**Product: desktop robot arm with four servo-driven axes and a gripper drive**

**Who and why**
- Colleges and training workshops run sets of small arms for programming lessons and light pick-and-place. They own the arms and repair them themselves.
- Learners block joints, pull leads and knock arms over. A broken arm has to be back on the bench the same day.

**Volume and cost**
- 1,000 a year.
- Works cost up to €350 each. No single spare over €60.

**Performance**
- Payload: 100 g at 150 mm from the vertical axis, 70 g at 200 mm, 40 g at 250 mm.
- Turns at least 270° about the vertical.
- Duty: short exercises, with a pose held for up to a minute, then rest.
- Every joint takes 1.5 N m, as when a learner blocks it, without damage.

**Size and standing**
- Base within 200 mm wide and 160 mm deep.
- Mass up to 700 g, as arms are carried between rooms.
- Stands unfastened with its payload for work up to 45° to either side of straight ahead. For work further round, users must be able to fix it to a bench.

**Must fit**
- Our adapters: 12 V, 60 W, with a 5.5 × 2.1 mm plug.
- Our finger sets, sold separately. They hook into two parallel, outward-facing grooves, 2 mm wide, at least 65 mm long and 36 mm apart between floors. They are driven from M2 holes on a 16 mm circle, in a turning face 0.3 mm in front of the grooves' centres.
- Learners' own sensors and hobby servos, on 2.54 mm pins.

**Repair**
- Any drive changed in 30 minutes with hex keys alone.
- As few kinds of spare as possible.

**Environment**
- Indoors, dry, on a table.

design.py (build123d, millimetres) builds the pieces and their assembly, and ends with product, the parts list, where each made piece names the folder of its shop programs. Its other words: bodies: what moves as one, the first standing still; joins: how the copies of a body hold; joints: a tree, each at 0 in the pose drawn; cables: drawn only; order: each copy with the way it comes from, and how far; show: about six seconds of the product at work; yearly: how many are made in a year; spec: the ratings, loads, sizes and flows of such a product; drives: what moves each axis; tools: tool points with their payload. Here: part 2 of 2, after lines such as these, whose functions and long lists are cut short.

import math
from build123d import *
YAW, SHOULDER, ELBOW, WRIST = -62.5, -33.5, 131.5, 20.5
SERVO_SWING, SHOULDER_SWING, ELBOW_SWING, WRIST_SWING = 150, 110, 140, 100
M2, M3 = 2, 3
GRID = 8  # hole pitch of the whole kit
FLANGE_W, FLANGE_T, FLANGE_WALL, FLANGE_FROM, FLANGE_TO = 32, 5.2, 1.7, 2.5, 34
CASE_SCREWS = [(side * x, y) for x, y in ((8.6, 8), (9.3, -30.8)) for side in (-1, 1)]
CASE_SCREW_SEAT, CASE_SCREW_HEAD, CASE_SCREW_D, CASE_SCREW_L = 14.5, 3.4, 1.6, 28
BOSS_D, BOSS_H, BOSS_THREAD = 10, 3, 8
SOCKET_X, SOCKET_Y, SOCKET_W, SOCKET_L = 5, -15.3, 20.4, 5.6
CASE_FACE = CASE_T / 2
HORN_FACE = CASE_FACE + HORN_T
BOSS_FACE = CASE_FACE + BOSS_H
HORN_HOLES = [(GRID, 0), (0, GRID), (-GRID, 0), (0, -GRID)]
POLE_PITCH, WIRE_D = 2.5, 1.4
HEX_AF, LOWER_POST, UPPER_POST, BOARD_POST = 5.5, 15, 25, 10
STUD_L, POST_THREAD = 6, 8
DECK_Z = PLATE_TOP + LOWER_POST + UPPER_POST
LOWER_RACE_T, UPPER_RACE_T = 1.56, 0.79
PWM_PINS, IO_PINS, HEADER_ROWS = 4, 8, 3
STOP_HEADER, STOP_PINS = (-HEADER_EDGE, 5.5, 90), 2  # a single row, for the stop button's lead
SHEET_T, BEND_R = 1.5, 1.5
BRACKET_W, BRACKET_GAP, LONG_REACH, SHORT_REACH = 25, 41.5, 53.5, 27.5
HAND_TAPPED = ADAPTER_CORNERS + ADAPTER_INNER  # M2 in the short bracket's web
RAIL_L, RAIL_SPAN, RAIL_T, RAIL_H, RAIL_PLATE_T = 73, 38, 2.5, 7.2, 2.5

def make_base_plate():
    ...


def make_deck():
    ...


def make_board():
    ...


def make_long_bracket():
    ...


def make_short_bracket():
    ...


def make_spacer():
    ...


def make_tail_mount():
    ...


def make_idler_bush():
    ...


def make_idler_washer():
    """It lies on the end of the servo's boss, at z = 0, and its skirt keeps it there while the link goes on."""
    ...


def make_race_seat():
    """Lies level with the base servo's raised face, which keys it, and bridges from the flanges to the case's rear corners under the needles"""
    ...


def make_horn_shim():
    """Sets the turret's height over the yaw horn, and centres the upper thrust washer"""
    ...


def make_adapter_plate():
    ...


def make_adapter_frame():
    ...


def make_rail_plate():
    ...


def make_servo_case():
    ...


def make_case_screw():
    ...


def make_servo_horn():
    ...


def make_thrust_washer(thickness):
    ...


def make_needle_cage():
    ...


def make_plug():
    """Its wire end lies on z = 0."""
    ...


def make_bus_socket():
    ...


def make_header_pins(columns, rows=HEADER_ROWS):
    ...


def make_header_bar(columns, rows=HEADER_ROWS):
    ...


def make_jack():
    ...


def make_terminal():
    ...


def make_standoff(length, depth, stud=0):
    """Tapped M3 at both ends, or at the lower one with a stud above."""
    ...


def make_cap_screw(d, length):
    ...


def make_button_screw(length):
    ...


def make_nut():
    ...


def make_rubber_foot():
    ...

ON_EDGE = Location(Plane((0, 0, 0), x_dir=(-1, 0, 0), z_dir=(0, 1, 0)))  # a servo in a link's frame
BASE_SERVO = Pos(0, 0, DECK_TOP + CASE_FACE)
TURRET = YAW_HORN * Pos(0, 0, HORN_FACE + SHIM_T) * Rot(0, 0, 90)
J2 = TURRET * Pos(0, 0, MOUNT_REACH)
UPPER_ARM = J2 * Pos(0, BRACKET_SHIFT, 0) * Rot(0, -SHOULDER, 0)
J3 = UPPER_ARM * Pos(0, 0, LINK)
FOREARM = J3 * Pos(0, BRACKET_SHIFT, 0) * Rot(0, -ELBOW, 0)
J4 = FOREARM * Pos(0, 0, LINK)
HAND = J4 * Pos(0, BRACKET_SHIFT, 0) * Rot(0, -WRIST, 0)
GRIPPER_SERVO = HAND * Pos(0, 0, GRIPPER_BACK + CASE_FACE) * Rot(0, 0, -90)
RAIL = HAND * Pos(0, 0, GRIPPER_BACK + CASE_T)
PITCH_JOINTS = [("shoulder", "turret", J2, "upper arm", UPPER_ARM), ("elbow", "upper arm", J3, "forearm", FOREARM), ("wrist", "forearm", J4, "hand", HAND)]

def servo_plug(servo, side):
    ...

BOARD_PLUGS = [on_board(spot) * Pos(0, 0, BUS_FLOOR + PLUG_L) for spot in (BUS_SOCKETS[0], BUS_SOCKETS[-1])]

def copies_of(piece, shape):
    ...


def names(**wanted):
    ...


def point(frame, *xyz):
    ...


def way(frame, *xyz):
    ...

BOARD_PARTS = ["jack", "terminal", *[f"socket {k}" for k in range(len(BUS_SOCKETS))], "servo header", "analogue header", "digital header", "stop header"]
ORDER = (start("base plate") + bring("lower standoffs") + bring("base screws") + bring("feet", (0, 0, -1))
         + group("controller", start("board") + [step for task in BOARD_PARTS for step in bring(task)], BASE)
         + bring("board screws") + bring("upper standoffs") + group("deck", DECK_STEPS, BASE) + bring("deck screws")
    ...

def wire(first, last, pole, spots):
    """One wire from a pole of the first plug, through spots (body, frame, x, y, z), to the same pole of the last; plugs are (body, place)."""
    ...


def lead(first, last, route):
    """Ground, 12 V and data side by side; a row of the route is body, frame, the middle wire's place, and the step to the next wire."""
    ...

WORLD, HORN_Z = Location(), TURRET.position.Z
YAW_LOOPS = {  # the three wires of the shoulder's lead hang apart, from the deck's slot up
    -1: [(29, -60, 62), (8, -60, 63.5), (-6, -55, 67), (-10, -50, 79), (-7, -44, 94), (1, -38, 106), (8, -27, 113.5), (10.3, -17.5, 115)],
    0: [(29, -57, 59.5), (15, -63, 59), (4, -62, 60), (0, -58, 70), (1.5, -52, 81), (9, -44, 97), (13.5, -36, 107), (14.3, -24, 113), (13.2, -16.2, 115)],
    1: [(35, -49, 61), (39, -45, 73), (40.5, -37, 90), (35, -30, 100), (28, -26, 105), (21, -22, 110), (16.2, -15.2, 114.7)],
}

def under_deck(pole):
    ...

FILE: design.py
CABLES = [
    *lead(("base", BOARD_PLUGS[0]), ("base", servo_plug(BASE_SERVO, 1)), [
        ("base", WORLD, (4.8, -39, 37.5), (-0.8, 1.4, -1.2)), ("base", WORLD, (5, -22, 40.5), (-2.3, 0, 0)), ("base", WORLD, (SOCKET_X, SOCKET_Y, DECK_Z), (-POLE_PITCH, 0, 0))]),
    *[wire(("base", BOARD_PLUGS[1]), ("turret", servo_plug(J2 * ON_EDGE, -1)), pole,
           [("turret" if z > HORN_Z else "base", WORLD, x, y, z) for x, y, z in under_deck(pole) + loop]) for pole, loop in YAW_LOOPS.items()],
    *lead(("turret", servo_plug(J2 * ON_EDGE, 1)), ("upper arm", servo_plug(J3 * ON_EDGE, -1)), [
        ("turret", J2, (-4.8, -20.5, -16.6), (2.3, 0, 0.3)), ("turret", J2, (-7, -27, -15.3), (1.8, -1, 1)), ("turret", J2, (-15, -28.5, -7), (1.5, -1, 2)), ("turret", J2, (-24, -20, 4), (1.2, -1.5, 3)),
        ("turret", J2, (-26.5, -10, 12), (1.3, -2, 3.5)), ("turret", J2, (-22, 0, 18), (0.6, -2, 3.5)), ("upper arm", UPPER_ARM, (-12, 5, 23), (-1.5, -1.5, 2.5)),
        ("upper arm", UPPER_ARM, (-3, -3, 33), (-1.6, 0, 1.4)), ("upper arm", UPPER_ARM, (0, -14, 43), (-2, 0, 0.3)), ("upper arm", UPPER_ARM, (0, -21.5, 46), (-2.2, 0, 0)),
        ("upper arm", UPPER_ARM, (0.5, -26, 54), (-1.5, -1, 0)), ("upper arm", UPPER_ARM, (0.5, -25, 63), (0.3, -1.7, -0.3)), ("upper arm", J3, (1, -22, -35), (1.6, -0.5, 0)),
        # from here it lies between the servo's back pads, under the plane in which the forearm's cheek swings
        ("upper arm", J3, (1.4, -18.6, -26), (1.7, 0, 0)), ("upper arm", J3, (3.2, -18.6, -19.6), (2.1, 0, -0.3))]),
    *lead(("upper arm", servo_plug(J3 * ON_EDGE, 1)), ("forearm", servo_plug(J4 * ON_EDGE, 1)), [
        # it leaves flat over the servo's flange, and stays inside the fork until the window
        ("upper arm", J3, (-8, -18.5, -18.3), (2.2, 0, -0.3)), ("upper arm", J3, (-14.5, -18.4, -25), (1.1, 0, -1.3)), ("upper arm", J3, (-19.5, -13.5, -31), (0.2, -0.4, -1.7)),
        ("upper arm", J3, (-20, 6, -36), (0, 0.1, -1.7)), ("forearm", FOREARM, (-7, 14, 33), (0, 0.3, 2.1)),
        ("forearm", FOREARM, (9, 12, 27), (0, 0, 2.5)), ("forearm", FOREARM, (19, 2, 24), (3, 0, 3)), ("forearm", FOREARM, (10.5, -8.8, 32), (2.4, 0, 1.6)),
        ("forearm", FOREARM, (2, -15.9, 42), (2.4, 0, 0.6)), ("forearm", FOREARM, (0, -21.5, 46), (2.2, 0, 0)), ("forearm", FOREARM, (0, -26, 54), (2, 0, 0)),
        ("forearm", FOREARM, (-2.5, -26, 70), (1.7, 0, 0)), ("forearm", FOREARM, (-4.5, -24, 83), (2.2, 0, 0))]),
    *lead(("forearm", servo_plug(J4 * ON_EDGE, -1)), ("hand", servo_plug(GRIPPER_SERVO, 1)), [
        ("forearm", J4, (5, -21, -16.5), (2.4, 0, 0)), ("forearm", J4, (4, -29, -15.5), (2.2, -0.3, 0)), ("forearm", J4, (-1, -35.5, -7.5), (2, 0, 1.2)), ("forearm", J4, (-8, -36, 4), (2.2, 0, 1)),
        ("hand", HAND, (-3.5, -31, 16), (2.2, 0, -0.3)), ("hand", HAND, (-1, -21.5, 19.5), (2, 0, 0)), ("hand", HAND, (-2, -12.5, 19.5), (1.8, 0.7, 0)),
        ("hand", HAND, (-9, -6, 20), (0.5, 2, 0)), ("hand", HAND, (SOCKET_Y, -SOCKET_X, 26), (0, POLE_PITCH, 0))]),
]


def tapped(d, pitch, start, end, male=False):
    return {"male": male, "d": d, "pitch": pitch, "from": list(start), "to": list(end)}


def standoff_threads(length, depth):
    return [tapped(M3, 0.5, (0, 0, 0), (0, 0, depth)), tapped(M3, 0.5, (0, 0, length), (0, 0, length - depth))]


def hinge(name, on, moves, frame, axis, swing, pose, **more):
    return {"name": name, "type": "hinge", "on": on, "moves": moves, "at": point(frame, 0, 0, 0), "axis": way(frame, *axis), "range": [-swing - pose, swing - pose], **more}


def pose(yaw, shoulder, elbow, wrist, crank, seconds):
    return {"move": {"yaw": yaw - YAW, "shoulder": shoulder - SHOULDER, "elbow": elbow - ELBOW, "wrist": wrist - WRIST, "gripper": crank}, "seconds": seconds}


if __name__ == "__main__":
    assembly = Compound(children=[
        *copies_of("Base plate", make_base_plate()),  # Base plate
        *copies_of("Deck", make_deck()),  # Deck
        *copies_of("Controller board", make_board()),  # Controller board
        *copies_of("Tail mount", make_tail_mount()),  # Tail mount
        *copies_of("Long bracket", make_long_bracket()),  # Long bracket
        *copies_of("Short bracket", make_short_bracket()),  # Short bracket
        *copies_of("Spacer", make_spacer()),  # Spacer
        *copies_of("Idler bush", make_idler_bush()),  # Idler bush
        *copies_of("Idler washer", make_idler_washer()),  # Idler washer
        *copies_of("Race seat", make_race_seat()),  # Race seat
        *copies_of("Horn shim", make_horn_shim()),  # Horn shim
        *copies_of("Adapter plate", make_adapter_plate()),  # Adapter plate
        *copies_of("Adapter frame", make_adapter_frame()),  # Adapter frame
        *copies_of("Rail plate", make_rail_plate()),  # Rail plate
        *copies_of("Servo case", make_servo_case()),  # Servo case
        *copies_of("Servo horn", make_servo_horn()),  # Servo horn
        *copies_of("Servo case screw", make_case_screw()),  # Servo case screw
        *copies_of("Thick thrust washer", make_thrust_washer(LOWER_RACE_T)),  # Thick thrust washer
        *copies_of("Thrust washer", make_thrust_washer(UPPER_RACE_T)),  # Thrust washer
        *copies_of("Needle cage", make_needle_cage()),  # Needle cage
        *copies_of("Bus plug", make_plug()),  # Bus plug
        *copies_of("Bus socket", make_bus_socket()),  # Bus socket
        *copies_of("Power jack", make_jack()),  # Power jack
        *copies_of("Screw terminal", make_terminal()),  # Screw terminal
        *copies_of("Short header bar", make_header_bar(PWM_PINS)),  # Short header bar
        *copies_of("Short header pins", make_header_pins(PWM_PINS)),  # Short header pins
        *copies_of("Long header bar", make_header_bar(IO_PINS)),  # Long header bar
        *copies_of("Long header pins", make_header_pins(IO_PINS)),  # Long header pins
        *copies_of("Stop header bar", make_header_bar(STOP_PINS, 1)),  # Stop header bar
        *copies_of("Stop header pins", make_header_pins(STOP_PINS, 1)),  # Stop header pins
        *copies_of("Board standoff", make_standoff(BOARD_POST, BOARD_POST / 2)),  # Board standoff
        *copies_of("Lower standoff", make_standoff(LOWER_POST, POST_THREAD, STUD_L)),  # Lower standoff
        *copies_of("Upper standoff", make_standoff(UPPER_POST, POST_THREAD)),  # Upper standoff
        *copies_of("Rubber foot", make_rubber_foot()),  # Rubber foot
        *copies_of("Button screw M3x12", make_button_screw(12)),  # Button screw M3x12
        *copies_of("Button screw M3x10", make_button_screw(10)),  # Button screw M3x10
        *copies_of("Screw M3x10", make_cap_screw(M3, 10)),  # Screw M3x10
        *copies_of("Screw M3x6", make_cap_screw(M3, 6)),  # Screw M3x6
        *copies_of("Screw M2x6", make_cap_screw(M2, 6)),  # Screw M2x6
        *copies_of("Screw M2x8", make_cap_screw(M2, 8)),  # Screw M2x8
        *copies_of("Screw M2x10", make_cap_screw(M2, 10)),  # Screw M2x10
        *copies_of("Screw M2x20", make_cap_screw(M2, 20)),  # Screw M2x20
        *copies_of("Nut M2", make_nut()),  # Nut M2
    ])

SERVO = "AX-12A bus servo, 12 V, 1.5 A at stall, 254:1, 1.5 N m, with potentiometer and driver board"
STALL = 1.5
SERVO_NAMES = ["yaw", "shoulder", "elbow", "wrist", "gripper"]
UNFOLDED = {"elbow": -ELBOW}  # with the elbow folded, the hand would meet the shoulder or the deck; only the firmware prevents that
BLACK, GREY = "#1c1c1e plastic", "#3a3b3e plastic"

product = {
    "name": "Desktop servo arm with four axes and a gripper drive",
    "yearly": 1000,
    "pieces": {
        "Base plate": {"folder": "base_plate", "material": "ABS", "finish": "#2c2c2e plastic"},
        "Deck": {"folder": "deck", "material": "acrylic", "finish": "#0c0c0d plastic"},
        "Controller board": {"folder": "controller_board", "material": "FR4", "finish": "#145a96 plastic"},
        "Tail mount": {"folder": "tail_mount", "material": "PC-ABS", "finish": BLACK},
        "Long bracket": {"folder": "long_bracket", "material": "aluminium 5052-H32", "finish": "black anodised"},
        "Short bracket": {"folder": "short_bracket", "material": "aluminium 5052-H32", "finish": "black anodised",
                          "threads": [tapped(M2, 0.4, (x, y, SHORT_REACH), (x, y, SHORT_REACH - SHEET_T)) for x, y in HAND_TAPPED]},
        "Spacer": {"folder": "spacer", "material": "ABS", "finish": GREY},
        "Idler bush": {"folder": "idler_bush", "material": "acetal (POM)", "finish": "#26272e plastic"},
        "Idler washer": {"folder": "idler_washer", "material": "acetal (POM)", "finish": BLACK},
        "Race seat": {"folder": "race_seat", "material": "aluminium 5052-H32", "finish": "black anodised"},
        "Horn shim": {"folder": "horn_shim", "material": "stainless steel 304", "finish": "stainless steel"},
        "Adapter plate": {"folder": "adapter_plate", "material": "aluminium 5052-H32", "finish": "black anodised"},
        "Adapter frame": {"folder": "adapter_frame", "material": "aluminium 5052-H32", "finish": "black anodised"},
        "Rail plate": {"folder": "rail_plate", "material": "ABS", "finish": "#262628 plastic"},
        "Servo case": {"bought": SERVO, "material": "PA6-GF30", "finish": BLACK, "grams": 49.6,
                       "threads": [tapped(M3, 0.5, (0, 0, -BOSS_FACE), (0, 0, BOSS_THREAD - BOSS_FACE)),
                                   *[tapped(CASE_SCREW_D, 0.35, (x, y, FLANGE_T - CASE_FACE), (x, y, CASE_SCREW_SEAT - CASE_SCREW_L - 1)) for x, y in CASE_SCREWS]]},
        "Servo case screw": {"bought": SERVO, "material": "cold-heading steel C10C", "finish": "zinc steel", "grams": 0.5,
                             "threads": [tapped(CASE_SCREW_D, 0.35, (0, 0, GRID - CASE_SCREW_L), (0, 0, -CASE_SCREW_L), male=True)]},
        "Servo horn": {"bought": SERVO, "material": "PA6-GF30", "finish": BLACK, "grams": 3, "threads": [tapped(M2, 0.4, (x, y, HORN_FACE), (x, y, CASE_FACE)) for x, y in HORN_HOLES]},
        "Thick thrust washer": {"bought": "thrust washer TRB-1427, hardened, 22.25 x 42.9 x 1.56", "material": "bearing steel 100Cr6", "finish": "steel", "grams": 12.9},
        "Thrust washer": {"bought": "thrust washer TRA-1427, hardened, 22.25 x 42.9 x 0.79", "material": "bearing steel 100Cr6", "finish": "steel", "grams": 6.5},
        "Needle cage": {"bought": "needle thrust cage NTA-1427, 22.25 x 42.9 x 1.98", "material": "bearing steel 100Cr6", "finish": "steel", "grams": 9},
        "Bus plug": {"bought": "crimp plug, 3 poles at 2.5 mm, keyed, 3 A (5264 series)", "material": "PA6", "finish": BLACK, "grams": 0.4},
        "Bus socket": {"bought": "board socket, 3 poles at 2.5 mm, keyed, 3 A (5267 series)", "material": "PA6", "finish": "#e6dcc8 plastic", "grams": 0.3},
        "Power jack": {"bought": "DC barrel socket 5.5 x 2.1, for boards, high-current type PJ-102AH, 24 V 5 A", "material": "PBT-GF30", "finish": BLACK, "grams": 1.6},
        "Screw terminal": {"bought": "terminal block, 2 poles, pcb 5.00 mm, 300 V, 10 A", "material": "PA6", "finish": "#1558b0 plastic", "grams": 1.8},
        "Short header bar": {"bought": "pin header 3x4, 2.54 mm pitch, straight", "material": "PBT-GF30", "finish": BLACK, "grams": 0.24},
        "Short header pins": {"bought": "pin header 3x4, 2.54 mm pitch, straight", "material": "brass", "finish": "gold", "grams": 0.48},
        "Long header bar": {"bought": "pin header 3x8, 2.54 mm pitch, straight", "material": "PBT-GF30", "finish": BLACK, "grams": 0.47},
        "Long header pins": {"bought": "pin header 3x8, 2.54 mm pitch, straight", "material": "brass", "finish": "gold", "grams": 0.96},
        "Stop header bar": {"bought": "pin header 1x2, 2.54 mm pitch, straight", "material": "PBT-GF30", "finish": BLACK, "grams": 0.04},
        "Stop header pins": {"bought": "pin header 1x2, 2.54 mm pitch, straight", "material": "brass", "finish": "gold", "grams": 0.08},
        "Board standoff": {"bought": "hexagon standoff M3 x 10, tapped through, black aluminium", "material": "aluminium 6061-T6", "finish": "black anodised", "grams": 0.55, "threads": standoff_threads(BOARD_POST, BOARD_POST / 2)},
        "Lower standoff": {"bought": "hexagon standoff M3 x 15 + 6, male-female, nylon", "material": "PA6", "finish": GREY, "grams": 0.45,
                           "threads": [tapped(M3, 0.5, (0, 0, 0), (0, 0, POST_THREAD)), tapped(M3, 0.5, (0, 0, LOWER_POST), (0, 0, LOWER_POST + STUD_L), male=True)]},
        "Upper standoff": {"bought": "hexagon standoff M3 x 25, female-female, black aluminium", "material": "aluminium 6061-T6", "finish": "black anodised", "grams": 1.5, "threads": standoff_threads(UPPER_POST, POST_THREAD)},
        "Rubber foot": {"bought": "FOOT 10x3", "finish": "black rubber"},
        "Button screw M3x12": {"bought": "ISO7380 M3x12", "finish": "stainless steel"},
        "Button screw M3x10": {"bought": "ISO7380 M3x10", "finish": "stainless steel"},
        "Screw M3x10": {"bought": "ISO4762 M3x10", "finish": "stainless steel"},
        "Screw M3x6": {"bought": "ISO4762 M3x6", "finish": "blackened steel"},
        "Screw M2x6": {"bought": "ISO4762 M2x6", "finish": "blackened steel"},
        "Screw M2x8": {"bought": "ISO4762 M2x8", "finish": "blackened steel"},
        "Screw M2x10": {"bought": "ISO4762 M2x10", "finish": "blackened steel"},
        "Screw M2x20": {"bought": "ISO4762 M2x20", "finish": "blackened steel"},
        "Nut M2": {"bought": "ISO4032 M2", "finish": "zinc steel"},
    },
    "bodies": {body: names(body=body) for body in ("base", "turret", "upper arm", "forearm", "hand", "crank")},
    "joins": [
        *[[foot, "Base plate-1", "glue"] for foot in names(piece="Rubber foot")],
        *[[part, "Controller board-1", "solder"] for task in BOARD_PARTS for part in names(task=task) if "bar" not in part],
        *[[*names(task=task), "press"] for task in BOARD_PARTS if "header" in task],
        *[[plug, socket, "press"] for plug, socket in zip(names(task="board plugs"), names(piece="Bus socket")[::2])],
        *[[plug, names(task=f"{joint} servo")[0], "press"] for joint in SERVO_NAMES for plug in names(task=f"{joint} plugs")],
        *[[*names(task=f"{joint} washer"), names(task=f"{joint} servo")[0], "press"] for joint, *_ in PITCH_JOINTS],
        *[[nut, names(task=f"{joint} servo")[0], "snap"] for joint in SERVO_NAMES for nut in names(task=f"{joint} nuts")],
        *[[nut, *names(task=f"{link} mount"), "press"] for link in ("upper arm", "forearm") for nut in names(task=f"{link} nuts")],
        # The screws of horns, idlers and links take plastic-safe thread locker, which is not listed as a join
    ],
    "joints": [
        hinge("yaw", "base", "turret", TURRET, (0, 0, 1), SERVO_SWING, YAW),
        hinge("shoulder", "turret", "upper arm", J2, (0, -1, 0), SHOULDER_SWING, SHOULDER, after=UNFOLDED),
        hinge("elbow", "upper arm", "forearm", J3, (0, -1, 0), ELBOW_SWING, ELBOW),
        hinge("wrist", "forearm", "hand", J4, (0, -1, 0), WRIST_SWING, WRIST, after=UNFOLDED),
        hinge("gripper", "hand", "crank", RAIL, (0, 0, 1), SERVO_SWING, 0),
    ],
    # Stall 1.5 N m and 59 rpm without load at 12 V. The rating, a third of stall, is an estimate of what a servo holds for minutes;
    # for steady running its maker advises a fifth, so the arm waits folded
    "drives": [{"joint": joint, "by": names(task=f"{joint} servo")[:2], "rated": 0.5, "peak": STALL, "speed": 354, "brake": False} for joint in SERVO_NAMES],
    # This arm has no fingers, and grips nothing until a pair is hooked into the rails' grooves and linked to the horn's M2 holes.
    # Its payload is 100 g at 150 mm, 70 g at 200 mm and 40 g at 250 mm, which take 0.3 to 0.52 N m at the shoulder; 100 g at full reach takes half of stall,
    # and is for a moment only. The largest payload is listed for all reaches
    "tools": [{"on": "Rail plate-1", "at": point(RAIL, 0, 0, RAIL_H), "payload_kg": 0.1}],
    # Rails: 12 V from an outside 5 A adapter by the jack or the screw terminal, through a FET that blocks a reversed supply;
    #        12 V, 2.8 A to bus sockets 1 and 2 through an electronic limiter, so within the plugs' 3 A;
    #        12 V, 3 A to socket 3 through a slow, resettable fuse and a limiter of 12 A against short circuits;
    #        5 V, 1 A from a step-down converter ahead of the limiters, for the processor and the headers; 3.3 V, 0.1 A from an AMS1117 for the radio socket.
    #        The yaw servo's 1.5 A, the chain's 3 A and the converter's 0.5 A stay within the adapter's 5 A.
    # Each servo holds its motor's H-bridge and its potentiometer, takes 1.5 A at stall, and shuts down on overload; at work all five take about 2 A.
    # The firmware starts the servos one after another, as all five at once would ask 7.5 A of the adapter; a lasting jam of several shuts them down, or trips the fuse or the adapter.
    # There is no brake or fan. The limiters are enabled by the processor through the board's stop header and the normally closed, latching stop button that comes in the box:
    # that button, its plug pulled off, or the reset button cuts all five drives, and the arm sinks. Hobby servos on the headers keep their 5 V.
    # The processor reads the line too, ends the hobby servos' pulses at a stop, and enables the limiters again
    # only when the program is started anew.
    # Leads of ground, 12 V and data, 22 AWG, each wire between like poles: socket 3 to the shoulder servo; shoulder to elbow; elbow to wrist; wrist to gripper.
    # The yaw servo has a lead of its own from socket 1, which spares the chain's first plug its current
    "cables": CABLES,
    "order": ORDER,
    "show": [
        pose(-50, 20, 85, 70, -60, 0.8),
        pose(-50, 45, 92, 42, -60, 0.6),
        pose(-50, 45, 92, 42, 95, 0.7),
        pose(-20, -5, 50, 45, 95, 0.9),
        pose(45, 20, 85, 70, 95, 0.9),
        pose(45, 45, 92, 42, 95, 0.6),
        pose(45, 45, 92, 42, -60, 0.7),
        pose(20, -5, 70, -20, -30, 0.8),
        pose(-100, SHOULDER, 120, 45, 0, 1.2),
        pose(YAW, SHOULDER, ELBOW, WRIST, 0, 0.6),
    ],
    # It stands by itself with the payloads above within 45 degrees of straight ahead, and folded without payload at any yaw. To reach further round or to lean back
    # it is screwed or strapped down through the holes and slots in its two legs; only the standing use is listed
    "spec": {"grams": 600, "volts": 12, "watts": 60,
             "loads": [{"joint": joint, "newton_metres": STALL} for joint in SERVO_NAMES]},
}
